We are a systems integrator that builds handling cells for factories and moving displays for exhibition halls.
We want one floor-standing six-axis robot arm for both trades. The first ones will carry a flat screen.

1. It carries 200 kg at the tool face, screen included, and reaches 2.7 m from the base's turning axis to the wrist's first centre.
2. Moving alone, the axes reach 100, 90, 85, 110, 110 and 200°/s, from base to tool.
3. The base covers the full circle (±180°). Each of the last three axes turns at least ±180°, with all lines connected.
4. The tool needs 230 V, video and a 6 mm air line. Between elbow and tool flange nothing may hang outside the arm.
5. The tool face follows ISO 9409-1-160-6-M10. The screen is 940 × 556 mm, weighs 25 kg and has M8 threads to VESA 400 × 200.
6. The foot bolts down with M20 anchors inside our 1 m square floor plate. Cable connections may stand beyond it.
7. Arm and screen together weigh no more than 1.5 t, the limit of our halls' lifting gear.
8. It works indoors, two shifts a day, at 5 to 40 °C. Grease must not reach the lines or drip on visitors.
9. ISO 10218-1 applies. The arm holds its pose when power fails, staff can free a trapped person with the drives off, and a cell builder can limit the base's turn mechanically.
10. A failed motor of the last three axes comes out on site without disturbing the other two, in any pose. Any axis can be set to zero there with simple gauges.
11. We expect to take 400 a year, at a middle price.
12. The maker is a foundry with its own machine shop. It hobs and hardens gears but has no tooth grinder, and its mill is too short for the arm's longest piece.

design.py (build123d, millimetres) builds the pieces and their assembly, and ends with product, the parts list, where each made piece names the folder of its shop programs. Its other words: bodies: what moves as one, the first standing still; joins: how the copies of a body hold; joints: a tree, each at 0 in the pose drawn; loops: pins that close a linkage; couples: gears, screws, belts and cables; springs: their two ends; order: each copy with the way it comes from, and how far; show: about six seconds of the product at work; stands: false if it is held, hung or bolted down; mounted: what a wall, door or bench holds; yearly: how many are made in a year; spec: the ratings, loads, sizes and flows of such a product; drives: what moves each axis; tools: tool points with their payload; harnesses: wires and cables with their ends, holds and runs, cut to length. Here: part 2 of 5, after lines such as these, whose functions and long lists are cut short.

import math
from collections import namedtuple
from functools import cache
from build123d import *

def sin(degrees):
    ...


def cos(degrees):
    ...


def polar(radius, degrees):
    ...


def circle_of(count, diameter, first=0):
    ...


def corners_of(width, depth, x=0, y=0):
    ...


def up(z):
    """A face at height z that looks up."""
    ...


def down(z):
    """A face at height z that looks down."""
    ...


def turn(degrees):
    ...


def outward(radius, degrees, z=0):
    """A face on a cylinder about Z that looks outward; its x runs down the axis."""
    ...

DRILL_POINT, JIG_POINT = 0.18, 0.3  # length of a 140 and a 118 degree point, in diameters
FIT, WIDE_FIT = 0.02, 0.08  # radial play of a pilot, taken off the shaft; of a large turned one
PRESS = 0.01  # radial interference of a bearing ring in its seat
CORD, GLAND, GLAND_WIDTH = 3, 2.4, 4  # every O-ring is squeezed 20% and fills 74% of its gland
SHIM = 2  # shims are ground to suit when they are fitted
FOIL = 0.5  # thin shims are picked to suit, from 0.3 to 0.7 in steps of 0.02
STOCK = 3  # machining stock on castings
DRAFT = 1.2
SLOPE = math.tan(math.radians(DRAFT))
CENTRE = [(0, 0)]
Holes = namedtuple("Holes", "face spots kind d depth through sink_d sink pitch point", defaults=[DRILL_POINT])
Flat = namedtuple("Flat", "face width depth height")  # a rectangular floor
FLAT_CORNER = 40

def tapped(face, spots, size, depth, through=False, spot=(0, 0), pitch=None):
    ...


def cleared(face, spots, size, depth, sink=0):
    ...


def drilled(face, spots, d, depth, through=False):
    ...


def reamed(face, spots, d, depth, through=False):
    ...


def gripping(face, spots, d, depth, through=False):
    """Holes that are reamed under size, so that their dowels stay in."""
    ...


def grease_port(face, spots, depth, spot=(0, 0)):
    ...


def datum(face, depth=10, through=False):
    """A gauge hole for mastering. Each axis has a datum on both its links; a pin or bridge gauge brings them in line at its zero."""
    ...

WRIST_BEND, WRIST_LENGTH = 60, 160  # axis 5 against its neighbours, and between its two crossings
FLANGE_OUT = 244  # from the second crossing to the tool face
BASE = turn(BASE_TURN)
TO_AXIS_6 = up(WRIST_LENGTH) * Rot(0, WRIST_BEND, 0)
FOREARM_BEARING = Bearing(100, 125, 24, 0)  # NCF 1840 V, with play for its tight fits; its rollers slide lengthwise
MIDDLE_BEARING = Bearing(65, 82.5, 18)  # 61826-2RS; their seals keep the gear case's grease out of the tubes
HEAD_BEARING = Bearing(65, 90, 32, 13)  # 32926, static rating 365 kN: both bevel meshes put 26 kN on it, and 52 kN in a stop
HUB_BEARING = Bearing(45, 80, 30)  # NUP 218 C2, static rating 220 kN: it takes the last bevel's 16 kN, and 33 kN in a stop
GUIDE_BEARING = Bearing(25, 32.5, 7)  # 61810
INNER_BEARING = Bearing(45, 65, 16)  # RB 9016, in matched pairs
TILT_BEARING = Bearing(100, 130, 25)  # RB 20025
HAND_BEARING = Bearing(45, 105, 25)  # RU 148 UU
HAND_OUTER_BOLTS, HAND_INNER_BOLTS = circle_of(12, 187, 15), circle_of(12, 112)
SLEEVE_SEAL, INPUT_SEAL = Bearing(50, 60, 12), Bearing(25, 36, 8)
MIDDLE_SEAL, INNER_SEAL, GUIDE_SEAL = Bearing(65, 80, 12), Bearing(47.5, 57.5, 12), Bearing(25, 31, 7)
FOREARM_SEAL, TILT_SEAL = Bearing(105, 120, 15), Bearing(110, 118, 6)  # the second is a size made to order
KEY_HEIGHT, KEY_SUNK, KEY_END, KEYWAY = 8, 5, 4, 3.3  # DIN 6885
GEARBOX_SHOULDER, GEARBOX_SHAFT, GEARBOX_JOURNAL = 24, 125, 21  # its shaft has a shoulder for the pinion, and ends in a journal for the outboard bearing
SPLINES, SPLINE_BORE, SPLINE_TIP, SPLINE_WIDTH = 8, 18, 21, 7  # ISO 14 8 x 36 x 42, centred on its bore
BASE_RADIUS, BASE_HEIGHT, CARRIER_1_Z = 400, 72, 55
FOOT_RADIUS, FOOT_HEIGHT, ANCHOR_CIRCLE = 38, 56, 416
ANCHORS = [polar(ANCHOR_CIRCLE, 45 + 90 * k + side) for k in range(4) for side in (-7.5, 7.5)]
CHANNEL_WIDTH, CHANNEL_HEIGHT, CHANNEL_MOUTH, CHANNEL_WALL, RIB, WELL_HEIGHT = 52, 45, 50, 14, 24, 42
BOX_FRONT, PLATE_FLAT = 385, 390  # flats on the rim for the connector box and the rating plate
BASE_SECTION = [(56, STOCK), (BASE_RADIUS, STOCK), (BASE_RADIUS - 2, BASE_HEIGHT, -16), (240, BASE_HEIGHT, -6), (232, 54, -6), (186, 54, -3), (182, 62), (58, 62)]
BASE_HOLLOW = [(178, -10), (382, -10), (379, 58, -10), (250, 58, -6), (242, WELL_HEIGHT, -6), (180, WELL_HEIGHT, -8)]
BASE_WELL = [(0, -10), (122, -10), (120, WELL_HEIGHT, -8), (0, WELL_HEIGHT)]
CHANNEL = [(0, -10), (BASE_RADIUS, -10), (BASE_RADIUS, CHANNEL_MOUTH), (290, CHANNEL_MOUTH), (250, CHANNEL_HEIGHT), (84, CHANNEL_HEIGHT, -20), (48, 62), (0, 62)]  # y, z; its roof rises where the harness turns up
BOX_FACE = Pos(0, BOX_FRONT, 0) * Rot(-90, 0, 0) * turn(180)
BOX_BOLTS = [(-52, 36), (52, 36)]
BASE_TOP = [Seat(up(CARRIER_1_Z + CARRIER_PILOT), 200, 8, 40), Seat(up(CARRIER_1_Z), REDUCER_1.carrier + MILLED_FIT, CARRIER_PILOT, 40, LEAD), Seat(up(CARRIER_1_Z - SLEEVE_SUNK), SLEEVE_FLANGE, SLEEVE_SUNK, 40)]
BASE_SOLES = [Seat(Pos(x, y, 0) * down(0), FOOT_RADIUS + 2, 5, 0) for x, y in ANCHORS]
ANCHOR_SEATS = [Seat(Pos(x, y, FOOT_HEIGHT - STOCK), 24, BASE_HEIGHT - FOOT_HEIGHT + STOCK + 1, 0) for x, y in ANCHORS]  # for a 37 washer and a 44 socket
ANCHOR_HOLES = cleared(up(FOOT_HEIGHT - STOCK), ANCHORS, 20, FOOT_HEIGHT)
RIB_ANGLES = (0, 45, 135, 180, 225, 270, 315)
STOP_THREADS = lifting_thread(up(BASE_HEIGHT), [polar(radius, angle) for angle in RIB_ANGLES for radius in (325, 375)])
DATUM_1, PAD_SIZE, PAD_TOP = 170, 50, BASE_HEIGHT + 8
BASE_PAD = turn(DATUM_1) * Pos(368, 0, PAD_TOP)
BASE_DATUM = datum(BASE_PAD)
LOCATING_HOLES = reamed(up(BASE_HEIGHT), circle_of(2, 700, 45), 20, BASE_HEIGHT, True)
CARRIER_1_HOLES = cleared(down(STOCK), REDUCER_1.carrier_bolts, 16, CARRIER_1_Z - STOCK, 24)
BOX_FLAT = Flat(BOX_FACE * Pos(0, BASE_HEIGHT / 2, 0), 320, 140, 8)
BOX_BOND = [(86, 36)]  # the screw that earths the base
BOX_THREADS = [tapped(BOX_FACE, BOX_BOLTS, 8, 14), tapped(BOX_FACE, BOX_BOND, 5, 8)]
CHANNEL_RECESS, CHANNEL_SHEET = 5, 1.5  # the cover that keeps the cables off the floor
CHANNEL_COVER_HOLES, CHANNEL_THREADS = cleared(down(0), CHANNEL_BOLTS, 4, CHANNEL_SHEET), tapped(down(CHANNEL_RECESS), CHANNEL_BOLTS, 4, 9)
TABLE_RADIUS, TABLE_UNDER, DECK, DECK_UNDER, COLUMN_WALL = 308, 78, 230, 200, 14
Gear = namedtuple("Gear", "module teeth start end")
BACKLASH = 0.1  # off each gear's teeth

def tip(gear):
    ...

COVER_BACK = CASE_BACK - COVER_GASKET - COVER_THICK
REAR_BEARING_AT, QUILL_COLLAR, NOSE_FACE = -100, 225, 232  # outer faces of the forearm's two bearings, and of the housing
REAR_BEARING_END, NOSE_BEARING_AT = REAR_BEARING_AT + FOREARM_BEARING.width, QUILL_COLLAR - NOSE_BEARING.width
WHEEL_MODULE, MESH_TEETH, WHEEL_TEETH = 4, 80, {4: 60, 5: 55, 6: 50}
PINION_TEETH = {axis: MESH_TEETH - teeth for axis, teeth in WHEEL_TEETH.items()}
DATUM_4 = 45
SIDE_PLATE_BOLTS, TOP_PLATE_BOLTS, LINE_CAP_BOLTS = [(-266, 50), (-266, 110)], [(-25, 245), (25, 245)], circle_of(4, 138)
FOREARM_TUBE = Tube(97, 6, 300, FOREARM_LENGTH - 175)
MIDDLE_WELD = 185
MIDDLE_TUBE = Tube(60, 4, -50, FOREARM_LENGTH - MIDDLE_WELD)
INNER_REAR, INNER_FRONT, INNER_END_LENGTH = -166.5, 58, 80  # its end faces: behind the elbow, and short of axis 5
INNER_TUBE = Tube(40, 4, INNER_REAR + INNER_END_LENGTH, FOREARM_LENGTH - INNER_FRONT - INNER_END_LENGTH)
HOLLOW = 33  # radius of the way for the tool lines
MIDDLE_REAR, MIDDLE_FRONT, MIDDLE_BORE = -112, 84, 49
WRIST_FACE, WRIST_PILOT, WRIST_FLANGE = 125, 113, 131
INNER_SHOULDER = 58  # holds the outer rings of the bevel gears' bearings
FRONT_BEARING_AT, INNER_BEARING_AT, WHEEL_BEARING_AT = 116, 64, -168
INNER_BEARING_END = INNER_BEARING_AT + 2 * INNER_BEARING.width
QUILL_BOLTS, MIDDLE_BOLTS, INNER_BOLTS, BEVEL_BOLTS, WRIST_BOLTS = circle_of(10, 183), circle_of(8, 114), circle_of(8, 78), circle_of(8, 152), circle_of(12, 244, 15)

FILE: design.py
MIDDLE_DOWELS, INNER_DOWELS, BEVEL_DOWELS, DOWEL_SUNK = circle_of(2, 114, 22.5), circle_of(4, 78, 22.5), circle_of(2, 152, 22.5), 12  # they carry the gears' torque
WELD_SPIGOT = 16


def weld_spigot(tube, z, way):
    """The corners of an end piece where it butts on the tube and backs the weld. Seats and faces at both ends are ground on one axis after welding."""
    inside = tube.radius - tube.wall - 0.3
    return [(tube.radius, z), (inside, z), (inside, z + WELD_SPIGOT * way, 1)]


QUILL_END, QUILL_BORE, QUILL_INSIDE, QUILL_SHOULDER = REAR_BEARING_AT - 5, 78, 88, REAR_BEARING_AT + MIDDLE_BEARING.width  # its end stands out of the bearing, and centres the wheel
QUILL_RELIEF = [(QUILL_BORE, 80), (QUILL_INSIDE, 60), (QUILL_INSIDE, -50), (QUILL_BORE, -72)]
QUILL = [(MIDDLE_BEARING.outer - PRESS, QUILL_END, 1), (FOREARM_BEARING.bore + PRESS, QUILL_END, 0.5), (FOREARM_BEARING.bore + PRESS, -60), (99.2, -57), (99.2, 182), (FOREARM_BEARING.bore + PRESS, 185), (FOREARM_BEARING.bore + PRESS, QUILL_COLLAR), (FOREARM_SEAL.bore, QUILL_COLLAR, 1), (FOREARM_SEAL.bore, 278, 3), (FOREARM_TUBE.radius, 286, -4), *weld_spigot(FOREARM_TUBE, FOREARM_TUBE.start, 1), (QUILL_INSIDE, FOREARM_TUBE.start + WELD_SPIGOT), (QUILL_INSIDE, 140), (QUILL_BORE, 130), *QUILL_RELIEF, (QUILL_BORE, QUILL_SHOULDER), (MIDDLE_BEARING.outer - PRESS, QUILL_SHOULDER)]
# The wheel clamps both inner rings through this tube, on which the gear case's seal runs
SPACER_WAIST = [(FOREARM_SEAL.bore, -50), (103, -44), (103, 184), (FOREARM_SEAL.bore, 190)]
QUILL_SPACER = [(FOREARM_BEARING.bore + WIDE_FIT, REAR_BEARING_END, 0.5), (FOREARM_SEAL.bore, REAR_BEARING_END, 1), *SPACER_WAIST, (FOREARM_SEAL.bore, NOSE_BEARING_AT, 0.5), (FOREARM_BEARING.bore + WIDE_FIT, NOSE_BEARING_AT, 0.5)]
QUILL_THREADS = tapped(down(QUILL_END), QUILL_BOLTS, 8, 17)
QUILL_DATUM = datum(outward(FOREARM_SEAL.bore, DATUM_4, 266))
MIDDLE_TAIL = [(MIDDLE_BORE, MIDDLE_REAR, 0.5), (MIDDLE_BEARING.bore + PRESS, MIDDLE_REAR, 1), (MIDDLE_BEARING.bore + PRESS, -78, 1), (MIDDLE_TUBE.radius, -78, -2), *weld_spigot(MIDDLE_TUBE, MIDDLE_TUBE.start, 1), (MIDDLE_BORE, MIDDLE_TUBE.start + WELD_SPIGOT, 2)]
MIDDLE_TAIL_HOLES = [tapped(down(MIDDLE_REAR), MIDDLE_BOLTS, 8, 15), gripping(down(MIDDLE_REAR), MIDDLE_DOWELS, 8, DOWEL_SUNK + 1)]
INNER_END = [(HOLLOW, 0, 0.5), (INNER_BEARING.bore + PRESS, 0, 0.5), (INNER_BEARING.bore + PRESS, INNER_BEARING_END - INNER_FRONT), (INNER_SEAL.bore, INNER_BEARING_END - INNER_FRONT, 0.3), (INNER_SEAL.bore, 55), (INNER_TUBE.radius, 64), *weld_spigot(INNER_TUBE, INNER_END_LENGTH, 1), (HOLLOW, INNER_END_LENGTH + WELD_SPIGOT, 1)]


def hub_holes(face):
    """The end of a hub that carries an inner bevel gear or the inner wheel."""
    return [tapped(face, INNER_BOLTS, 6, 11), gripping(face, INNER_DOWELS, 6, DOWEL_SUNK + 1)]


INNER_END_HOLES = hub_holes(down(0))
FOREARM_SHIM, SHAFT_SHIM = (FOREARM_BEARING.bore + 0.3, 108), (MIDDLE_BEARING.bore + 0.3, 71)  # they clamp the inner rings, and set the tapered rollers' preload and the outer bevels' mesh
MESH_SHIM, RACE_SHIM = (INNER_BEARING.bore + 0.3, 51), (INNER_SHOULDER, INNER_BEARING.outer - 0.3)  # they set the inner bevels' mesh, and nip the crossed rollers' outer rings by 0.03

# At the front, z runs backward from the crossing of axes 4 and 5
FRONT_SHOULDER, HEAD_FLANGE = FRONT_BEARING_AT + HEAD_BEARING.width, 20
MIDDLE_SEAL_END, INNER_SEAL_END = FRONT_SHOULDER + MIDDLE_SEAL.width + 4, INNER_BEARING_END + INNER_SEAL.width + 2  # two seals keep the wrist's grease out of the tubes
WRIST_SPIGOT, SPIGOT_END, WRIST_O_RING_AT = WRIST_PILOT - 0.08, WRIST_FACE - 11, WRIST_FACE - 5
WRIST_GROOVE = [(radius, WRIST_O_RING_AT + side * GLAND_WIDTH / 2) for radius, side in ((WRIST_SPIGOT, -1), (WRIST_PILOT - GLAND, -1), (WRIST_PILOT - GLAND, 1), (WRIST_SPIGOT, 1))]
FRONT_FLANGE = [(HEAD_BEARING.outer - 2 * PRESS, SPIGOT_END, 1), (WRIST_SPIGOT, SPIGOT_END, 1), *WRIST_GROOVE, (WRIST_SPIGOT, WRIST_FACE), (WRIST_FLANGE, WRIST_FACE, 1), (WRIST_FLANGE, WRIST_FACE + 16, 1.5), (108, WRIST_FACE + 16, -4), (FOREARM_TUBE.radius, 160, -10), *weld_spigot(FOREARM_TUBE, 175, 1), (86, 175 + WELD_SPIGOT), (86, MIDDLE_SEAL_END + 10), (76, MIDDLE_SEAL_END + 3), (76, MIDDLE_SEAL_END), (MIDDLE_SEAL.outer, MIDDLE_SEAL_END), (MIDDLE_SEAL.outer, FRONT_SHOULDER, 3), (HEAD_BEARING.outer - 2 * PRESS, FRONT_SHOULDER)]
FRONT_FLANGE_HOLES = cleared(up(WRIST_FACE + 16), WRIST_BOLTS, 8, 16)
MIDDLE_HEAD = [(INNER_BEARING.outer, MIDDLE_FRONT, 0.5), (86, MIDDLE_FRONT, 1), (86, MIDDLE_FRONT + HEAD_FLANGE, 1), (71, MIDDLE_FRONT + HEAD_FLANGE, -0.8), (71, FRONT_BEARING_AT - SHIM), (HEAD_BEARING.bore + PRESS, FRONT_BEARING_AT - SHIM), (HEAD_BEARING.bore + PRESS, MIDDLE_SEAL_END), (MIDDLE_TUBE.radius, MIDDLE_SEAL_END + 12), *weld_spigot(MIDDLE_TUBE, MIDDLE_WELD, 1), (52, MIDDLE_WELD + WELD_SPIGOT, 1), (52, INNER_SEAL_END), (INNER_SEAL.outer, INNER_SEAL_END), (INNER_SEAL.outer, INNER_BEARING_END, 1), (INNER_BEARING.outer, INNER_BEARING_END)]
MIDDLE_HEAD_HOLES = [tapped(down(MIDDLE_FRONT), BEVEL_BOLTS, 8, HEAD_FLANGE, True), gripping(down(MIDDLE_FRONT), BEVEL_DOWELS, 8, HEAD_FLANGE, True)]

# Spur wheels behind the forearm, in the elbow's coordinates
WHEEL_4, WHEEL_5, WHEEL_6 = (Gear(WHEEL_MODULE, teeth, *span) for teeth, span in zip(WHEEL_TEETH.values(), ((-132, -102), (-167, -136), (-198, -171))))
WHEEL_4_BLANK = [(77, WHEEL_4.start, 1), (tip(WHEEL_4), WHEEL_4.start, 1), (tip(WHEEL_4), WHEEL_4.end, 1), (FOREARM_BEARING.bore + FIT, WHEEL_4.end, 0.3), (FOREARM_BEARING.bore + FIT, QUILL_END), (77, QUILL_END, 0.5)]
WHEEL_4_HOLES = cleared(down(WHEEL_4.start), QUILL_BOLTS, 8, QUILL_END - WHEEL_4.start, 11)
WHEEL_4_DOWELS = circle_of(2, 183, 18)
WHEEL_FLOOR = WHEEL_BEARING_AT + MIDDLE_BEARING.width
WHEEL_5_BLANK = [(MIDDLE_BEARING.outer - PRESS, WHEEL_5.start, 1), (tip(WHEEL_5), WHEEL_5.start, 1), (tip(WHEEL_5), WHEEL_5.end, 1), (71, WHEEL_5.end, -2), (71, REAR_BEARING_AT - SHIM, 0.5), (MIDDLE_BEARING.bore + FIT, REAR_BEARING_AT - SHIM, 0.5), (MIDDLE_BEARING.bore + FIT, MIDDLE_REAR), (MIDDLE_BORE - 0.5, MIDDLE_REAR), (MIDDLE_BORE - 0.5, WHEEL_FLOOR + 10), (77, WHEEL_FLOOR + 10, -2), (77, WHEEL_FLOOR), (MIDDLE_BEARING.outer - PRESS, WHEEL_FLOOR)]
WHEEL_5_HOLES = cleared(down(WHEEL_FLOOR + 10), MIDDLE_BOLTS, 8, MIDDLE_REAR - WHEEL_FLOOR - 10)
WHEEL_5_DOWEL_HOLES = reamed(WHEEL_5_HOLES.face, MIDDLE_DOWELS, 8, WHEEL_5_HOLES.depth, True)
WHEEL_6_WEB = INNER_REAR - 16
WHEEL_6_BLANK = [(45.5, COVER_BACK + 2, -1.5), (SLEEVE_SEAL.bore, COVER_BACK + 2, 1.5), (SLEEVE_SEAL.bore, WHEEL_6.start, -2), (tip(WHEEL_6), WHEEL_6.start, 1), (tip(WHEEL_6), WHEEL_6.end, 1), (71, WHEEL_6.end), (71, WHEEL_BEARING_AT - SHIM), (MIDDLE_BEARING.bore + PRESS, WHEEL_BEARING_AT - SHIM), (MIDDLE_BEARING.bore + PRESS, WHEEL_FLOOR, 1), (INNER_BEARING.bore + FIT, WHEEL_FLOOR, 0.5), (INNER_BEARING.bore + FIT, INNER_REAR), (HOLLOW, INNER_REAR), (HOLLOW, WHEEL_6_WEB, 0.5), (45.5, WHEEL_6_WEB)]
WHEEL_6_HOLES, WHEEL_6_DOWEL_HOLES = cleared(down(WHEEL_6_WEB), INNER_BOLTS, 6, 16), reamed(down(WHEEL_6_WEB), INNER_DOWELS, 6, 16, True)
# Each pinion is pushed cold onto its splines, between the shaft's shoulder, at z = 0, and a circlip. The peak of 1180 N m presses their flanks by 50 MPa
PINION_BORE, PINION_LENGTH, PINION_HUB, PINION_FACE = SPLINE_BORE - 0.005, GEARBOX_SHAFT - GEARBOX_SHOULDER, 28, 32
PINION_STEP = (PINION_LENGTH - PINION_FACE) / 2
PINIONS = {axis: Gear(WHEEL_MODULE, teeth, (6 - axis) * PINION_STEP, (6 - axis) * PINION_STEP + PINION_FACE) for axis, teeth in PINION_TEETH.items()}


def pinion_blank(gear):
    behind = [(PINION_HUB, 0, 1), (PINION_HUB, gear.start, -2)] * (gear.start > 0)
    ahead = [(PINION_HUB, gear.end, -2), (PINION_HUB, PINION_LENGTH, 1)] * (gear.end < PINION_LENGTH)
    return [(PINION_BORE, 0, 1), *behind, (tip(gear), gear.start, 1), (tip(gear), gear.end, 1), *ahead, (PINION_BORE, PINION_LENGTH, 0.3)]


# ---------------------------------------------------------------- Wrist

# Bevel gears, one to one; z runs from the apex into the gear
# They are cut with 0.24 of backlash and run as hardened; the shims bring each pair in until 0.05 is left at its tightest place
BEVEL_MODULE, BEVEL_FACE, BEVEL_CONE, BEVEL_BACKLASH, BEVEL_ROOT = 6, 20, 90 - WRIST_BEND / 2, 0.24, 2.6
OUTER_TEETH, INNER_TEETH = 36, 26


def cone_length(teeth):
    return BEVEL_MODULE * teeth / 2 / sin(BEVEL_CONE)


def bevel_tip(teeth, small=False):
    """The tooth's tip at its large or its small end."""
    length = cone_length(teeth)
    share = 1 - BEVEL_FACE / length * small
    return share * (length * sin(BEVEL_CONE) + BEVEL_MODULE * cos(BEVEL_CONE)), share * (length * cos(BEVEL_CONE) - BEVEL_MODULE * sin(BEVEL_CONE))


def bevel_end(teeth, z, small=False):
    """Where the cone through the teeth's ends comes to z."""
    radius, start = bevel_tip(teeth, small)
    return radius - (z - start) * cos(BEVEL_CONE) / sin(BEVEL_CONE), z


TILT_BEARING_AT, BEVEL_WEB, INNER_WEB, INNER_BACK, INNER_COLLAR = 74, 59.5, 42, 57, 53
BEVEL_SEAT, INNER_FLOOR = INNER_BEARING_AT - FOIL, INNER_FRONT - 0.5  # an inner gear stands off its hub's end, so that its collar clamps shim and bearings
TILT_BEARING_END = TILT_BEARING_AT + TILT_BEARING.width
OUTER_BEVEL = [(*bevel_tip(OUTER_TEETH, True), 0.5), (*bevel_tip(OUTER_TEETH), 0.5), bevel_end(OUTER_TEETH, 65), (bevel_end(OUTER_TEETH, 65)[0], TILT_BEARING_AT - SHIM), (TILT_BEARING.bore - FIT, TILT_BEARING_AT - SHIM), (TILT_BEARING.bore - FIT, MIDDLE_FRONT, 1), (INNER_BEARING.outer, MIDDLE_FRONT, 0.5), (INNER_BEARING.outer, BEVEL_SEAT), (INNER_SHOULDER, BEVEL_SEAT), (INNER_SHOULDER, BEVEL_WEB), bevel_end(OUTER_TEETH, BEVEL_WEB, True)]
OUTER_BEVEL_HOLES = cleared(down(BEVEL_WEB), BEVEL_BOLTS, 8, MIDDLE_FRONT - BEVEL_WEB, 10.5)
OUTER_BEVEL_DOWEL_HOLES = reamed(down(BEVEL_WEB), BEVEL_DOWELS, 8, MIDDLE_FRONT - BEVEL_WEB, True)
INNER_RIM = HUB_BEARING.outer - 0.5  # the teeth's corners are turned off, so that the gear passes the hub bearing's seat
RIM_CUT = bevel_tip(INNER_TEETH)[0] - INNER_RIM
RIM_START, RIM_END = bevel_tip(INNER_TEETH)[1] * INNER_RIM / (INNER_RIM + RIM_CUT), bevel_tip(INNER_TEETH)[1] + RIM_CUT * sin(BEVEL_CONE) / cos(BEVEL_CONE)
GUIDE_BEARING_END = INNER_WEB + GUIDE_BEARING.width
INNER_BEVEL = [(GUIDE_BEARING.outer - PRESS, INNER_WEB, 0.5), bevel_end(INNER_TEETH, INNER_WEB, True), (*bevel_tip(INNER_TEETH, True), 0.5), (INNER_RIM, RIM_START), (INNER_RIM, RIM_END), bevel_end(INNER_TEETH, INNER_BACK), (INNER_COLLAR, INNER_BACK, -1), (INNER_COLLAR, BEVEL_SEAT), (INNER_BEARING.bore + FIT, BEVEL_SEAT, 0.5), (INNER_BEARING.bore + FIT, INNER_FLOOR), (GUIDE_SEAL.outer, INNER_FLOOR, 0.5), (GUIDE_SEAL.outer, GUIDE_BEARING_END), (GUIDE_BEARING.outer - PRESS, GUIDE_BEARING_END)]
INNER_BEVEL_HOLES = cleared(down(INNER_WEB), INNER_BOLTS, 6, INNER_FLOOR - INNER_WEB)
INNER_BEVEL_DOWEL_HOLES = reamed(down(INNER_WEB), INNER_DOWELS, 6, INNER_FLOOR - INNER_WEB, True)
IDLER_LENGTH = WRIST_LENGTH - 2 * INNER_FRONT
IDLER_HUB = [(HOLLOW, 0, 0.5), (INNER_BEARING.bore + PRESS, 0, 0.5), (INNER_BEARING.bore + PRESS, IDLER_LENGTH, 0.5), (HOLLOW, IDLER_LENGTH, 0.5)]
IDLER_HOLES = [hub_holes(face) for face in (down(0), up(IDLER_LENGTH))]

# Both wrist bodies are drawn along axis 5, from its crossing with axis 4
TO_FOREARM = Rot(0, -WRIST_BEND, 0) * down(0)
HOUSING_BALL, BODY_BALL, WRIST_WALL = 126, 102, 11
RING_THREAD, RING_PITCH, RING_START, RING_RADIUS = 145, 2, 82, 153  # M290 x 2
RING_THREAD_END, RING_SHOULDER = 80, 76
HOUSING_WINDOW = Rot(0, -2 * WRIST_BEND, 0) * up(104)
BODY_WINDOW = up(WRIST_LENGTH) * Rot(0, -WRIST_BEND, 0) * Pos(-6, 0, 79)
OVAL, OVAL_RIM, OVAL_THICK = (68, 56, 46), 16, 2  # half length, half width, end radius
OVAL_BOLTS = [(-61, 0), (61, 0), *corners_of(60, 84)]
OVAL_HOLES = cleared(up(OVAL_THICK), OVAL_BOLTS, 4, OVAL_THICK)
OVAL_GASKET, GASKET_SQUEEZED = 1, 0.8
HOUSING_NECK = [(0, -HOUSING_BALL), (HOUSING_BALL, -HOUSING_BALL, -HOUSING_BALL + 1), (HOUSING_BALL, 88, -6), (WRIST_FLANGE, 96, -6), (WRIST_FLANGE, WRIST_FACE + STOCK), (0, WRIST_FACE + STOCK + 3)]
HOUSING_NECK_HOLLOW = [(0, -115), (115, -115, -114), (115, 94), (WRIST_PILOT - STOCK, 100), (WRIST_PILOT - STOCK, 180), (0, 180)]
HOUSING_BELL = [(0, -20), (120, -20), (132, 52, -12), (RING_THREAD + STOCK, 62, -5), (RING_THREAD + STOCK, TILT_BEARING_END + STOCK), (0, TILT_BEARING_END + STOCK + 3.5)]
HOUSING_BELL_HOLLOW = [(0, 0), (110, 0), (120, 56), (120, TILT_BEARING_AT + STOCK), (TILT_BEARING.outer - STOCK, TILT_BEARING_AT + STOCK), (TILT_BEARING.outer - STOCK, 150), (0, 150)]
HOUSING_END = TILT_BEARING_END - 0.5
HOUSING_BACK, PILOT_DEPTH = TO_FOREARM * up(WRIST_FACE), 32
WINDOW_FACED = [(0, 0), (100, 0), (100, 8), (0, 8)]
HOUSING_TURNED = [  # what the lathe takes off
    ([(100, TILT_BEARING_AT), (TILT_BEARING.outer, TILT_BEARING_AT), (TILT_BEARING.outer, HOUSING_END, 1), (RING_THREAD, HOUSING_END, 1.5), (RING_THREAD, RING_THREAD_END), (RING_THREAD - 1.5, RING_THREAD_END), (RING_THREAD - 1.5, RING_SHOULDER), (160, RING_SHOULDER), (160, 115), (100, 115)], up(0)),
    ([(0, -PILOT_DEPTH), (WRIST_PILOT, -PILOT_DEPTH), (WRIST_PILOT, 0, 1.5), (140, 0), (140, 8), (0, 8)], HOUSING_BACK),
    (WINDOW_FACED, HOUSING_WINDOW),
]
HOUSING_THREADS = [tapped(HOUSING_BACK, WRIST_BOLTS, 8, 17), tapped(HOUSING_WINDOW, OVAL_BOLTS, 4, 6.5)]
DATUM_5, DATUM_6 = 115, 115  # where the zero pins stand that the housing's and the tool flange's datums are set to
HOUSING_DATUM = datum(outward(RING_THREAD + STOCK, DATUM_5 - 180, 70.5), 8)
HOUSING_PORT = grease_port(TO_FOREARM * outward(HOUSING_BALL, 150, 70), CENTRE, WRIST_WALL + 1, (24, 2))

# A guide leads the tool lines round each bend. Each of its ends stands in a ball bearing in a gear's bore, which fixes it on two axes;
# a lip seal behind the bearing keeps the grease from the lines
GUIDE_BORE, GUIDE_WALL, GUIDE_BEND, GUIDE_COLLAR, GUIDE_END = 20, 6, 65, 38, 57
GUIDE_STRAIGHT, GUIDE_SPIGOT = GUIDE_BEND * sin(WRIST_BEND / 2) / cos(WRIST_BEND / 2), GUIDE_BEARING.bore - 0.04  # the play takes up the error between the two axes
GUIDE_ENDS = [up(0), TO_FOREARM]
GUIDE_BOSS, GUIDE_SHOULDER = GUIDE_BEARING.bore + STOCK, INNER_WEB - 0.5
GUIDE_OUTSIDE = [(GUIDE_SPIGOT - 0.8, GUIDE_END), (GUIDE_SPIGOT, GUIDE_END - 2), (GUIDE_SPIGOT, GUIDE_SHOULDER), (GUIDE_BOSS + 1, GUIDE_SHOULDER)]
GUIDE_MOUTH = [(GUIDE_BORE + 3, GUIDE_END), (GUIDE_BORE + 1.8, GUIDE_END - 1.2), (GUIDE_BORE + 0.8, GUIDE_END - 4), (GUIDE_BORE - 0.5, GUIDE_END - 12)]
GUIDE_TURNED = [(0, GUIDE_MOUTH[-1][1]), *GUIDE_MOUTH[::-1], *GUIDE_OUTSIDE, (GUIDE_BOSS + 1, GUIDE_END + 8), (0, GUIDE_END + 8)]  # what the lathe takes off

HAND_BEARING_AT, BODY_BORE, BODY_WEB = 153, 83, 100
HAND_BEARING_END = HAND_BEARING_AT + HAND_BEARING.width
BODY_BARREL = [(0, -BODY_BALL), (BODY_BALL, -BODY_BALL, -BODY_BALL + 1), (BODY_BALL, 136, -4), (112, 145), (112, HAND_BEARING_AT + 7), (0, HAND_BEARING_AT + 9.5)]
HUB_BEARING_END = INNER_BEARING_AT + HUB_BEARING.width
BODY_BARREL_HOLLOW = [(0, -91), (91, -91, -90), (91, 20), (86, 36), (86, 52), (HUB_BEARING.outer - STOCK, INNER_BEARING_AT), (HUB_BEARING.outer - STOCK, HUB_BEARING_END + 4), (BODY_BORE - STOCK, HUB_BEARING_END + 12), (BODY_BORE - STOCK, 210), (0, 210)]
HUB_SEAT = [(BODY_BORE, HUB_BEARING_END + 10), (HUB_BEARING.outer + PRESS, HUB_BEARING_END + 2), (HUB_BEARING.outer + PRESS, INNER_BEARING_AT - 8)]  # H6: the outer ring slides in
PORT_ANGLE, PORT_AT = 195, 84
GREASE_WAY = [(70, -7), (87, -7, -4), (87, 7, -4), (70, 7)]  # cast behind the hub bearing, from the port to the gears
BODY_FOOT = [(0, MIDDLE_FRONT - STOCK - 2.5), (103, MIDDLE_FRONT - STOCK), (103, TILT_BEARING_END - STOCK - 0.5), (113, TILT_BEARING_END - STOCK), (113, 112, -8), (99, 176), (0, 180)]
BODY_FOOT_HOLLOW = [(0, 30), (INNER_SHOULDER - STOCK, 30), (INNER_SHOULDER - STOCK, BODY_WEB), (86, BODY_WEB, -4), (86, 160), (0, 160)]
TILT_SEAL_AT = TILT_BEARING_END + 1
TILT_SEAL_END, HAND_PILOT = TILT_SEAL_AT + TILT_SEAL.width + 1, 4
BODY_FRONT = TO_AXIS_6 * up(HAND_BEARING_AT + HAND_PILOT)
BODY_INSIDE = [(HAND_BEARING.outer + FIT + 0.5, 0), (HAND_BEARING.outer + FIT, -0.5), (HAND_BEARING.outer + FIT, -HAND_PILOT), (BODY_BORE + GLAND_WIDTH, -HAND_PILOT), (BODY_BORE + GLAND_WIDTH, -HAND_PILOT - GLAND), (BODY_BORE, -HAND_PILOT - GLAND), *((radius, z - HAND_BEARING_AT - HAND_PILOT) for radius, z in HUB_SEAT)]
BODY_TURNED = [  # what the lathe takes off
    ([(0, BODY_WEB + 1), (INNER_SHOULDER, BODY_WEB + 1), (INNER_SHOULDER, INNER_BEARING_END), (INNER_BEARING.outer, INNER_BEARING_END), (INNER_BEARING.outer, MIDDLE_FRONT, 0.5), (TILT_BEARING.bore + PRESS, MIDDLE_FRONT, 1), (TILT_BEARING.bore + PRESS, TILT_BEARING_END), (TILT_SEAL.bore, TILT_BEARING_END), (TILT_SEAL.bore, TILT_SEAL_END), (130, TILT_SEAL_END), (130, 70), (0, 70)], up(0)),
    ([(0, BODY_INSIDE[-1][1]), *BODY_INSIDE[::-1], (120, 0), (120, 8), (0, 8)], BODY_FRONT),
    (WINDOW_FACED, BODY_WINDOW),
]
BODY_HOLES = [tapped(down(MIDDLE_FRONT), BEVEL_BOLTS, 8, BODY_WEB - MIDDLE_FRONT, True), gripping(down(MIDDLE_FRONT), BEVEL_DOWELS, 8, BODY_WEB - MIDDLE_FRONT, True), tapped(TO_AXIS_6 * up(HAND_BEARING_AT), HAND_OUTER_BOLTS, 8, 16), tapped(BODY_WINDOW, OVAL_BOLTS, 4, 6.5)]
ZERO_SUNK, ZERO_RADIUS, ZERO_HEIGHT = 2, 12, 26
FOOT_SLOPE = 12.3
BODY_ZEROS = [tapped(face, CENTRE, 8, 13, spot=(26, ZERO_SUNK)) for face in (*(TO_AXIS_6 * outward(BODY_BALL, angle, 112) for angle in (DATUM_6, 255)), outward(106.5, DATUM_5, 142) * Rot(0, -FOOT_SLOPE, 0))]
BODY_PORT = grease_port(TO_AXIS_6 * outward(BODY_BALL, PORT_ANGLE, PORT_AT), CENTRE, 23, (24, 3))
BODY_VENT = tapped(outward(110, PORT_ANGLE, 126) * Rot(0, -FOOT_SLOPE, 0), CENTRE, 8, 26, True, (16, 1.5))  # opened while the wrist is greased
ZERO_PIN = [(0, -9), (4, -9, 0.8), (4, -2.5), (3.1, -2.5), (3.1, 0), (ZERO_RADIUS, 0, 0.5), (ZERO_RADIUS, ZERO_HEIGHT, 2), (0, ZERO_HEIGHT)]
ZERO_PIN_HOLE = drilled(outward(ZERO_RADIUS, 0, 16), CENTRE, 8, 2 * ZERO_RADIUS, True)  # for a tommy bar

BEARING_RING = [(RING_THREAD, RING_START), (RING_RADIUS, RING_START, 1), (RING_RADIUS, 114, -12), (135, 114, -1.5), (135, 111), (127, 111), (TILT_SEAL.outer, 106), (TILT_SEAL.outer, TILT_BEARING_END, 0.5), (RING_THREAD + 0.5, TILT_BEARING_END), (RING_THREAD + 0.5, 95), (RING_THREAD, 95)]
RING_SPANNER_HOLES = [drilled(outward(RING_RADIUS, angle, 92), CENTRE, 6, 4.5) for angle in (60, 300)]  # for a hook spanner
RING_LOCK = tapped(outward(RING_RADIUS, 90, 89), CENTRE, 6, RING_RADIUS - RING_THREAD + 0.2, True)

OUTPUT_HUB = [(HOLLOW, INNER_FRONT, 0.5), (HUB_BEARING.bore + PRESS, INNER_FRONT, 0.5), (HUB_BEARING.bore + PRESS, HUB_BEARING_END), (49, HUB_BEARING_END), (49, HAND_BEARING_AT - 10), (66, HAND_BEARING_AT - 10, 1), (66, HAND_BEARING_AT, 0.5), (HAND_BEARING.bore - FIT, HAND_BEARING_AT), (HAND_BEARING.bore - FIT, HAND_BEARING_AT + 12, 1), (HOLLOW, HAND_BEARING_AT + 12, 1)]
OUTPUT_HUB_END = hub_holes(down(INNER_FRONT))
OUTPUT_HUB_HOLES = cleared(down(HAND_BEARING_AT - 10), HAND_INNER_BOLTS, 8, 10)
LINE_BUSH_AT, LINE_BUSH_LENGTH = 130, 20  # a rubber bush at each end grips the tool lines
LINE_CAP = [(HOLLOW, 0, 1), (78, 0, 0.5), (78, 8, 1), (42, 8, -3), (42, LINE_BUSH_LENGTH + 4, 2), (26, LINE_BUSH_LENGTH + 4, 1), (26, LINE_BUSH_LENGTH), (HOLLOW, LINE_BUSH_LENGTH)]
LINE_CAP_HOLES = cleared(up(8), LINE_CAP_BOLTS, 5, 8)
OUTLET_RADIUS, OUTLET_BORE, OUTLET_FLOOR, OUTLET_END, OUTLET_SOCKETS_AT = 120, 98, 190, 226, 208
OUTLET_BOLTS = circle_of(12, 218, 15)
OUTLET_DRUM = [(HOLLOW, HAND_BEARING_END - 8, 1), (HAND_BEARING.bore - FIT, HAND_BEARING_END - 8, 1), (HAND_BEARING.bore - FIT, HAND_BEARING_END), (68, HAND_BEARING_END), (68, HAND_BEARING_END + 1.5), (OUTLET_RADIUS - 4, HAND_BEARING_END + 1.5, 1), (OUTLET_RADIUS - 4, 193), (OUTLET_RADIUS, 193), (OUTLET_RADIUS, OUTLET_END, 0.5), (OUTLET_BORE, OUTLET_END, 0.5), (OUTLET_BORE, OUTLET_FLOOR, -3), (HOLLOW, OUTLET_FLOOR, -8)]
OUTLET_HOLES = cleared(up(OUTLET_FLOOR), HAND_INNER_BOLTS, 8, OUTLET_FLOOR - HAND_BEARING_END)
OUTLET_THREADS = tapped(up(OUTLET_END), OUTLET_BOLTS, 8, 19)
OUTLET_ANGLES = {"mains": 30, "video": -30, "air": -90, "spare": 90, "second spare": -120}
OUTLET_PORTS = [tapped(outward(OUTLET_RADIUS, angle, OUTLET_SOCKETS_AT), CENTRE, 20, 23, True, (28, 2), 1.5) for angle in OUTLET_ANGLES.values()]
SKIRT_START, SKIRT_SCREWS_AT, SKIRT_SCREW_ANGLES = 142, 186, range(0, 360, 30)
SKIRT = [(OUTLET_RADIUS - 3.9, SKIRT_START, 0.5), (OUTLET_RADIUS, SKIRT_START, 1.5), (OUTLET_RADIUS, 193, 0.5), (OUTLET_RADIUS - 3.9, 193, 0.5)]
SKIRT_HOLES = [cleared(outward(OUTLET_RADIUS, angle, SKIRT_SCREWS_AT), CENTRE, 5, 5) for angle in SKIRT_SCREW_ANGLES]
SKIRT_THREADS = [tapped(outward(OUTLET_RADIUS - 4, angle, SKIRT_SCREWS_AT), CENTRE, 5, 10) for angle in SKIRT_SCREW_ANGLES]
# Tool face to ISO 9409-1-160-6-M10
TOOL_BOLTS, TOOL_DOWEL, TOOL_PILOT = circle_of(6, 160, 30), [polar(80, 180)], 50
TOOL_FLANGE = [(30, OUTLET_END + 4, 0.5), (68, OUTLET_END + 4, -2), (68, OUTLET_END - 3, 0.5), (OUTLET_BORE - WIDE_FIT, OUTLET_END - 3, 0.5), (OUTLET_BORE - WIDE_FIT, OUTLET_END), (OUTLET_RADIUS, OUTLET_END, 0.5), (OUTLET_RADIUS, FLANGE_OUT, 1.5), (TOOL_PILOT, FLANGE_OUT, 1), (TOOL_PILOT, FLANGE_OUT - 8), (30, FLANGE_OUT - 8, 0.5)]
TOOL_FLANGE_HOLES = cleared(up(FLANGE_OUT), OUTLET_BOLTS, 8, FLANGE_OUT - OUTLET_END, 9)
TOOL_FACE = [tapped(up(FLANGE_OUT), TOOL_BOLTS, 10, 21, True), reamed(up(FLANGE_OUT), TOOL_DOWEL, 10, 12)]
TOOL_DATUM = datum(outward(OUTLET_RADIUS, DATUM_6, (OUTLET_END + FLANGE_OUT) / 2))

# ---------------------------------------------------------------- Screen: z runs on from the tool face, x is its back

SCREEN_WIDTH, SCREEN_HEIGHT, SCREEN_GAP, SCREEN_RIM, SCREEN_DEPTH, BEZEL = 940, 556, 34, 24, 89, 36
SHEET = 8  # plates and brackets
ADAPTER_WIDTH, ADAPTER_BACK, ADAPTER_FRONT, ADAPTER_BEND = 236, 100, -100, 12
SCREEN_MIDDLE = SCREEN_GAP + SCREEN_WIDTH / 2

SCREEN_FRONT = outward(ADAPTER_BACK - SCREEN_DEPTH, 0, SCREEN_MIDDLE)
GLASS_SUNK, GLASS_THICK, GLASS_ROOM = 7, 3, 1.5
ADAPTER_LENGTH = SCREEN_MIDDLE + 225
VESA = corners_of(400, 200, -SCREEN_MIDDLE)  # VESA 400 x 200
ADAPTER_WINDOWS = [[(y, z, -30) for y, z in corners_of(width, length, y=SCREEN_MIDDLE + shift)] for width, length, shift in ((166, 380, 10), (110, 104, -262))]
ADAPTER_BORE = drilled(up(SHEET), CENTRE, 120, SHEET, True)
ADAPTER_HOLES = cleared(up(SHEET), TOOL_BOLTS, 10, SHEET)
ADAPTER_VESA = cleared(outward(ADAPTER_BACK + SHEET, 0), VESA, 8, SHEET)
SCREEN_THREADS = tapped(outward(ADAPTER_BACK, 0), VESA, 8, 15)
SCREEN_INLETS = {"mains": (ADAPTER_BACK - 30, 185, SCREEN_GAP + 110), "video": (ADAPTER_BACK - 30, -185, SCREEN_GAP + 110)}

# ---------------------------------------------------------------- Brackets, air unit and connector box

COLUMN_CLAMPS, COLUMN_CLAMP_ANGLE = [(-290, -30), (-290, -115)], 25  # large, small
COLUMN_PLATE = [(-90, -30, -8), (-90, 10, -8), (-315, 10, -8), (-315, -140, -8), (-272, -140, -8), (-206, -30, -20)]  # it passes between the balancer's foot and the deck's grease plug
SIDE_CLAMPS, SIDE_CLAMP_ANGLES = [(-428, 168), (-405, 28)], (30, 18)  # large, small
SIDE_PLATE = [(-250, 30, -8), (-250, 128, -8), (-290, 128, -8), (-300, 70, -8), (-378, 70, -10), (-412, 192, -10), (-450, 182, -10), (-422, 6, -10), (-300, 6, -10)]
TOP_CLAMP, TOP_CLAMP_ANGLE = (62, 342), 12
TOP_PLATE = [(-42, 234, -4), (42, 234, -4), (46, 258, -6), (88, 262, -6), (186, 262, -10), (186, 364, -30), (36, 364, -10), (-42, 262, -10)]
TOP_SOCKETS = {"mains": (164, 322), "video": (164, 284), "air": (130, 284)}  # here the wrist's tool lines unplug
BRACKET_WIDTH, BRACKET_BEND = 50, 10
MAST_STEM, MAST_NECK = 37, 280
MAST_CLAMPS, MAST_CLAMP_ANGLES = [(19, 362), (-126, 312)], (30, 0)  # y, z; the harness twists below the first, and arches over to the second
MAST_HEAD = [(-BRACKET_WIDTH / 2, MAST_NECK), (-BRACKET_WIDTH / 2, 296, -12), (-142, 296, -10), (-142, 326, -10), (-10, 376, -10), (33, 376, -10), (33, 340), (BRACKET_WIDTH / 2, MAST_NECK)]
SHELF = [(192, -120, -6), (192, -262, -10), (385, -262, -10), (385, -120, -6)]
AIR_UNIT = Pos(265, -228, DECK + SHEET)
AIR_BOLTS, FILTER_BOLTS = [(-45, -22), (45, -22)], [(-14, 0), (14, 0)]
AIR_HOLES = cleared(up(6), AIR_BOLTS, 6, 6)
G_QUARTER = (13.16, 1.337)  # ISO 228 G1/4
AIR_PORTS = [tapped(face, CENTRE, G_QUARTER[0], 10, True, pitch=G_QUARTER[1]) for face in (outward(36, 180, 50), outward(24, 90, 50), Pos(70, -14, 70) * Rot(90, 0, 0))]
FITTING_LENGTH, PUSH_IN_LENGTH = 46, 19
FILTER_AT, FILTER_SIZE = Pos(252, -182, DECK), (112, 56, 78)
FILTER_THREADS = tapped(up(0), FILTER_BOLTS, 6, 14)
FILTER_PORTS = tapped(up(0), [(38, 6), (-38, 6)], G_QUARTER[0], 10, True, pitch=G_QUARTER[1])  # in and out
BOX_WIDTH, BOX_DEPTH, BOX_UNDER, BOX_TOP, BOX_SHEET, BOX_BEND = 480, 380, 1, 80, 2.5, 3  # tray, end walls and frame are welded tight all round
BOX_FRAME, BOX_RIM, BOX_GASKET, BOX_GASKET_SQUEEZED = 5, 18, 2, 1.6
LID_UNDER = BOX_TOP + BOX_FRAME + BOX_GASKET_SQUEEZED
BOX_FLOOR, BOX_BACK = BOX_UNDER + BOX_SHEET, BOX_FRONT + BOX_DEPTH
BOX_SOCKET_Z = 46
BOX_SOCKETS = {"power": (-20, 25), "signal": (150, 12.5), "mains": (-90, 10), "video": (-128, 8), "air": (-160, 7)}  # x, radius of the hole; no two are alike
BUTTON_RADIUS, BUTTON_DEPTH, BUTTON_Z = 11, 30, 50  # IEC 60947-5-1 size 22
BUTTON_YS = [*(BOX_FRONT + 110 + 36 * k for k in range(6)), BOX_FRONT + 40]  # one for each brake, and one that must be held as well
CLIP_Y, CLIP_BORE, CLIP_HEIGHT, CLIP_BAND, CLIP_WIDTH, CLIP_END = BOX_FRONT + 35, 17.5, 23, 1.5, 16, 40  # the saddle clip that takes the harness's pull
CLIP_STUDS = circle_of(2, 66)
ENTRY_Z, ENTRY_RADIUS, ENTRY_LENGTH = BOX_FLOOR + CLIP_HEIGHT, 20, 8  # the bush that seals the harness into the box
TRAY_EARTHS, LID_EARTH = [(-70, BOX_FRONT + 150), (-190, BOX_FRONT + 60)], (-110, BOX_FRONT + 60)
LOCK_WASHER = 1.2  # DIN 127 B
LID_STUD_HOLE = drilled(down(0), [(LID_EARTH[0], -LID_EARTH[1])], 5, BOX_SHEET, True)
BOX_END = [(-BOX_WIDTH / 2, BOX_UNDER, -BOX_BEND - BOX_SHEET), (BOX_WIDTH / 2, BOX_UNDER, -BOX_BEND - BOX_SHEET), (BOX_WIDTH / 2, BOX_TOP), (-BOX_WIDTH / 2, BOX_TOP)]
BOX_HOLES = [*(cleared(up(BOX_SHEET), spots, size, BOX_SHEET) for spots, size in ((BOX_BOLTS, 8), (BOX_BOND, 5))), drilled(up(BOX_SHEET), [(0, ENTRY_Z)], 2 * ENTRY_RADIUS, BOX_SHEET, True)]
PANEL_HOLES = [drilled(up(BOX_SHEET), [(-x, BOX_SOCKET_Z)], 2 * radius + 0.5, BOX_SHEET, True) for x, radius in BOX_SOCKETS.values()]
BUTTON_HOLES = drilled(outward(BOX_WIDTH / 2, 0, BUTTON_Z), [(0, y) for y in BUTTON_YS], 2 * BUTTON_RADIUS + 0.3, BOX_SHEET, True)
BOX_PLAN = corners_of(BOX_WIDTH, BOX_DEPTH, y=BOX_FRONT + BOX_DEPTH / 2)
BOX_OPENING = [(x, y, -6) for x, y in corners_of(BOX_WIDTH - 2 * BOX_RIM, BOX_DEPTH - 2 * BOX_RIM, y=BOX_FRONT + BOX_DEPTH / 2)]
LID_BOLTS = [(i * (BOX_WIDTH - BOX_RIM) / 4, BOX_FRONT + BOX_DEPTH / 2 + j * (BOX_DEPTH - BOX_RIM) / 4) for i in range(-2, 3) for j in range(-2, 3) if 2 in (abs(i), abs(j))]
BOX_MIDDLE = Pos(0, BOX_FRONT + BOX_DEPTH / 2, 0)
LID_HOLES, FRAME_THREADS = cleared(up(BOX_SHEET), LID_BOLTS, 5, BOX_SHEET), tapped(up(BOX_FRAME), LID_BOLTS, 5, BOX_FRAME, True)
BOARD_SIZE, BOARD_THICK, BOARD_AT, SPACER = (110, 150), 1.6, (130, BOX_FRONT + 150), 7.5
BOARD_BOLTS = [(x, y) for x in (-49, 49) for y in (-69, 0, 69)]
BOARD_PLUGS = {"J1": (-30, 66, 0, 9), "J2": (36, -66, 180, 6), "J3": (-46, 18, 90, 12), "J4": (-46, -46, 90, 12)}  # Micro-Fit: pin 1, angle, columns
BUTTON_PLUG, BUTTON_PEGS = (28, 22), [(-3, -3.94), (21, -3.94)]  # Micro-Fit 2 x 7, upright
BOARD_CELL = (-19, -20)  # plus end of the AA holder
BOARD = BASE * Pos(*BOARD_AT, BOX_FLOOR + SPACER)
TRAY_HOLES = [  # for self-clinching standoffs and studs
    drilled(Pos(*BOARD_AT, BOX_FLOOR), BOARD_BOLTS, 4.2, BOX_SHEET, True),
    drilled(up(BOX_FLOOR), TRAY_EARTHS, 5, BOX_SHEET, True),
    drilled(Pos(0, CLIP_Y, BOX_FLOOR), CLIP_STUDS, 5, BOX_SHEET, True),
]

# ---------------------------------------------------------------- Features


def rounded_off(corners):
    """An outline with its chamfers and radii worked out: (u, v, radius of the arc that ends here; positive turns left)."""
    points = []
    for before, corner, after in zip([corners[-1], *corners], corners, [*corners[1:], corners[0]]):
        at, size = Vector(*corner[:2]), corner[2] if len(corner) > 2 else 0
        if not size:
            points.append((at.X, at.Y, 0))
            continue
        back, ahead = ((Vector(*other[:2]) - at).normalized() for other in (before, after))
        reach = size if size > 0 else -size / math.tan(math.acos(back.dot(ahead)) / 2)
        start, end = at + back * reach, at + ahead * reach
        points += [(start.X, start.Y, 0), (end.X, end.Y, 0 if size > 0 else math.copysign(size, ahead.cross(back).Z))]
    return points


def sketch(corners, place=Plane.XY):
    points = rounded_off(corners)
    with BuildSketch() as drawn:
        with BuildLine():
            for start, end in zip([points[-1], *points], points):
                if end[2]:
                    RadiusArc(start[:2], end[:2], -end[2])
                else:
                    Line(start[:2], end[:2])
        make_face()
    return place * drawn.sketch.face()


def section(corners, place=Location()):
    return place * sketch(corners, Plane.XZ)


def axis_of(place):
    return Axis(place.position, Plane(place).z_dir)


def spin(corners, place=Location(), mode=Mode.ADD):
    """Revolves a half section about the z axis of a place."""
    return revolve(section(corners, place), axis_of(place), mode=mode)


def inset(corners, by):
    """An outline that runs anticlockwise, moved inward."""
    moved = []
    for before, corner, after in zip([corners[-1], *corners], corners, [*corners[1:], corners[0]]):
        at = Vector(*corner[:2])
        come, go = (at - Vector(*before[:2])).normalized(), (Vector(*after[:2]) - at).normalized()
        at += Vector(-come.Y - go.Y, come.X + go.X) * (by / (1 + come.dot(go)))
        moved.append((at.X, at.Y, *(min(size + math.copysign(1, come.cross(go).Z) * by, -4) for size in corner[2:])))
    return moved


def cast_ring(left, right, low, high, corner):
    """A rounded rectangle across the parting u = 0; its sides lean in by the draft."""
    return [(0, low), (right, low + right * SLOPE, -corner), (right, high - right * SLOPE, -corner), (0, high), (left, high + left * SLOPE, -corner), (left, low - left * SLOPE, -corner)]


def ridge(z, way, half=400):
    """A section that takes off all beyond a low roof at z, so that a face across the parting has draft."""
    return [(-half, z - way * half * SLOPE), (0, z), (half, z - way * half * SLOPE), (half, z + 40 * way), (-half, z + 40 * way)]


def pilot_drill(holes):
    """Diameter and full depth of the drill that comes first."""
    d = {"tap": round(holes.d - holes.pitch + 0.01, 1), "ream": round(holes.d) - (0.2 if holes.d <= 13 else 0.5), "drill": holes.d}[holes.kind]
    return d, holes.depth + (0 if holes.through else {"tap": 2 * holes.pitch, "ream": int(holes.point != JIG_POINT), "drill": 0}[holes.kind])


def hole_section(holes):
    radius, (drill, depth) = holes.d / 2, pilot_drill(holes)
    mouth = [(0, 1), (holes.sink_d / 2, 1), (holes.sink_d / 2, -holes.sink), (radius, -holes.sink)] if holes.sink else [(0, 1), (radius, 1)]
    if holes.through:
        return [*mouth, (radius, -depth), (0, -depth)]
    step = [(drill / 2, -holes.depth), (drill / 2, -depth)] if depth > holes.depth else []
    return [*mouth, (radius, -holes.depth), *step, (0, -depth - holes.point * drill)]


def machine(*features):
    """Cuts seats, flats and holes into the part that is being built."""
    for feature in features:
        if isinstance(feature, Holes):
            tool = spin(hole_section(feature), mode=Mode.PRIVATE).solid()
            add([feature.face * Pos(x, y, 0) * tool for x, y in feature.spots], mode=Mode.SUBTRACT)
        elif isinstance(feature, Flat):
            floor = sketch([(x, y, -FLAT_CORNER) for x, y in corners_of(feature.width, feature.depth)], feature.face)
            extrude(floor, feature.height, dir=Plane(feature.face).z_dir, mode=Mode.SUBTRACT)
        else:
            face, radius, height, _, lead = feature
            spin([(0, 0), (radius, 0), *[(radius, height - lead)] * bool(lead), (radius + lead, height), (0, height)], face, Mode.SUBTRACT)


def band(inner, outer, start, end):
    return [(inner, start), (outer, start), (outer, end), (inner, end)]


def spur_gaps(gear):
    """The gaps between 20 degree involute teeth; a tooth lies on +x."""
    pitch = gear.module * gear.teeth / 2
    base, root, top = pitch * cos(20), pitch - 1.25 * gear.module, tip(gear) + 0.5

    def flank(radius, side):
        roll = math.acos(min(1, base / radius))
        half = (math.pi * gear.module / 2 + BACKLASH) / (2 * pitch) + math.tan(roll) - roll - math.tan(math.radians(20)) + math.radians(20)
        return polar(radius, side * math.degrees(half))

    def foot(share, side):
        """The curve that the corner of the hob leaves below the involute."""
        centre = Vector(-1, share * cos(20) / sin(20)) * 1.05 * gear.module
        cut = Vector(pitch, 0) + centre + centre.normalized() * 0.2 * gear.module
        return polar(cut.length, side * math.degrees(math.atan(cut.Y / cut.X) - (centre.Y - 0.19 * gear.module - BACKLASH / 2) / pitch))

    with BuildSketch() as gap:
        with BuildLine():
            for side in (-1, 1):
                ThreePointArc(foot(0, side), foot(0.17, side), foot(0.45, side))
                ThreePointArc(foot(0.45, side), foot(0.7, side), foot(1, side))
                ThreePointArc(foot(1, side), flank((2 * math.hypot(*foot(1, side)) + pitch) / 3, side), flank(pitch, side))
                ThreePointArc(flank(pitch, side), flank((pitch + top) / 2, side), flank(top, side))
            Line(foot(0, -1), foot(0, 1))
            Line(flank(top, -1), flank(top, 1))
        make_face()
    return [up(gear.start) * turn((k + 0.5) * 360 / gear.teeth) * gap.sketch.face() for k in range(gear.teeth)]


def cut_teeth(gear):
    extrude(spur_gaps(gear), gear.end - gear.start, dir=(0, 0, 1), mode=Mode.SUBTRACT)


def bevel_gap(teeth):
    """One gap between spherical involute teeth, square to the pitch cone at the large end."""
    length, cone = cone_length(teeth), math.radians(BEVEL_CONE)
    base = math.asin(math.sin(cone) * cos(20))
    place = Plane(Rot(0, BEVEL_CONE, 0) * up(length))

    def involute(angle):
        return math.acos(math.cos(angle) / math.cos(base)) / math.sin(base) - math.acos(math.tan(base) / math.tan(angle))

    def flank(height, side):
        angle = cone + math.atan(height * BEVEL_MODULE / length)
        half = (math.pi * BEVEL_MODULE / 2 + BEVEL_BACKLASH / 2) / (BEVEL_MODULE * teeth) + involute(angle) - involute(cone)
        ray = Vector(math.sin(angle) * math.cos(half), side * math.sin(angle) * math.sin(half), math.cos(angle))
        point = place.to_local_coords(ray * (length / ray.dot(place.z_dir)))
        return point.X, point.Y

    with BuildSketch() as gap:
        with BuildLine():
            for side in (-1, 1):
                ThreePointArc(*(flank(height, side) for height in (-1.25, -0.65, 0)))
                ThreePointArc(*(flank(height, side) for height in (0, 0.6, 1.3)))
            Line(flank(-1.25, -1), flank(-1.25, 1))
            Line(flank(1.3, -1), flank(1.3, 1))
        make_face()
        fillet(gap.vertices().sort_by(Axis.X)[:2], BEVEL_ROOT)
    return place * gap.sketch.face()


def cut_bevel_teeth(teeth):
    gap = bevel_gap(teeth)
    small = 1 - (BEVEL_FACE + 1) / cone_length(teeth)
    tool = loft([scale(gap, share, about=(0, 0, 0), mode=Mode.PRIVATE) for share in (small, 1.08)], ruled=True, mode=Mode.PRIVATE).solid()
    add([turn((k + 0.5) * 360 / teeth) * tool for k in range(teeth)], mode=Mode.SUBTRACT)


def cut_keyway(shaft, start, end):
    """The keyway of a hub, on +x."""
    extrude(sketch(band(0, shaft.radius + KEYWAY, -shaft.key_width / 2, shaft.key_width / 2), up(start)), end - start, dir=(0, 0, 1), mode=Mode.SUBTRACT)


def splines(radius, width, start, end, mode):
    """Straight-sided splines; one lies on +x."""
    extrude([sketch(band(SPLINE_BORE - 2, radius, -width / 2, width / 2), turn(360 * k / SPLINES) * up(start)) for k in range(SPLINES)], end - start, dir=(0, 0, 1), mode=mode)


def key_place(shaft):
    return outward(shaft.radius - KEY_SUNK, 0, KEY_END + shaft.key_length / 2 - shaft.length)


def oval(less=0):
    """The wrist cover's outline of four arcs."""
    length, width, small = (size - less for size in OVAL)
    large = ((length - small) ** 2 + width**2 - small**2) / (2 * (width - small))
    x, y = (length - small) * large / (large - small), (large - width) * small / (large - small)
    with BuildSketch() as drawn:
        with BuildLine():
            for side in (-1, 1):
                ThreePointArc((side * x, -y), (side * length, 0), (side * x, y))
                ThreePointArc((-x, side * y), (0, side * width), (x, side * y))
        make_face()
    return drawn.sketch.face()


def angle_section(foot, upright, height, sheet, bend):
    """A bent angle that lies on v = 0 from u = foot and rises with its inner face at u = upright."""
    return [(foot, 0), (upright + sheet, 0, -bend - sheet), (upright + sheet, height), (upright, height), (upright, sheet, -bend), (foot, sheet)]


def channel_section(half, back, edge):
    """A bent channel of box sheet, with its back on v = back and its edges at v = edge."""
    inside = back + math.copysign(BOX_SHEET, edge - back)
    right = [(half, back, -BOX_BEND - BOX_SHEET), (half, edge), (half - BOX_SHEET, edge), (half - BOX_SHEET, inside, -BOX_BEND)]
    return [*right, *((-u, *rest) for u, *rest in reversed(right))]


def turned(corners, *holes):
    with BuildPart() as part:
        revolve(section(corners), Axis.Z)
        machine(*holes)
    return part.part


def cast_lug(lug):
    loft([sketch(inset(lug.outline, abs(z) * SLOPE), lug.place * up(z)) for z in sorted({lug.start, 0, lug.end})], ruled=True)


def plate(corners, *holes, thick=SHEET, window=None):
    with BuildPart() as part:
        extrude(sketch(corners), thick, dir=(0, 0, 1))
        if window:
            extrude(sketch(window), thick, dir=(0, 0, 1), mode=Mode.SUBTRACT)
        machine(*holes)
    return part.part


# ---------------------------------------------------------------- Castings: the body as cast, the room that the cores leave, then the machining

RATING_PLATE_AT = outward(PLATE_FLAT, -90, 32) * Rot(0, -2, 0) * turn(90)


@cache
def base_body():
    with BuildPart() as body:
        spin(BASE_SECTION)
        for x, y in ANCHORS:
            spin([(0, -STOCK), (FOOT_RADIUS - 0.2, -STOCK), (FOOT_RADIUS, STOCK), (FOOT_RADIUS - 2, FOOT_HEIGHT, -12), (0, FOOT_HEIGHT)], Pos(x, y, 0))
        extrude(sketch([(x, y, -6) for x, y in corners_of(PAD_SIZE, PAD_SIZE)], BASE_PAD * up(-16)), 16, dir=(0, 0, 1), taper=3)
        with Locations(RATING_PLATE_AT, BOX_FACE * up(STOCK) * Rot(-DRAFT, 0, 0)):
            Box(260, 200, 30, align=(Align.CENTER, Align.CENTER, Align.MIN), mode=Mode.SUBTRACT)
    return body.part


@cache
def base_room():
    with BuildPart() as room:
        spin(BASE_HOLLOW)
        for angle in RIB_ANGLES:
            extrude(sketch([(-RIB / 2 + 1, -12), (RIB / 2 - 1, -12), (RIB / 2 + 1, 60), (-RIB / 2 - 1, 60)], turn(angle) * Plane.YZ.location), BASE_RADIUS, dir=(*polar(1, angle), 0), mode=Mode.SUBTRACT)
        for x, y in LOCATING_HOLES.spots + [(x, BOX_FRONT - 10) for x, _ in BOX_BOLTS]:
            spin([(0, -12), (20, -12), (22, 60), (0, 60)], Pos(x, y, 0), Mode.SUBTRACT)
        extrude(section(band(-CHANNEL_WIDTH / 2 - CHANNEL_WALL, CHANNEL_WIDTH / 2 + CHANNEL_WALL, -10, 60)), BASE_RADIUS, dir=(0, 1, 0), mode=Mode.SUBTRACT)
        extrude(sketch(CHANNEL, Plane.YZ), CHANNEL_WIDTH / 2, both=True)
        extrude(section(band(-CHANNEL_WIDTH / 2 - CHANNEL_WALL - 2, CHANNEL_WIDTH / 2 + CHANNEL_WALL + 2, -10, CHANNEL_RECESS)), BOX_FRONT - 4, dir=(0, 1, 0))
        spin(BASE_WELL)
    return room.part


def make_base():
    with BuildPart() as base:
        add(base_body())
        add(base_room(), mode=Mode.SUBTRACT)
        machine(*BASE_TOP, *BASE_SOLES, BOX_FLAT, *ANCHOR_SEATS, ANCHOR_HOLES, LOCATING_HOLES, CARRIER_1_HOLES, *BOX_THREADS, CHANNEL_THREADS, STOP_THREADS, BASE_DATUM)
    return base.part
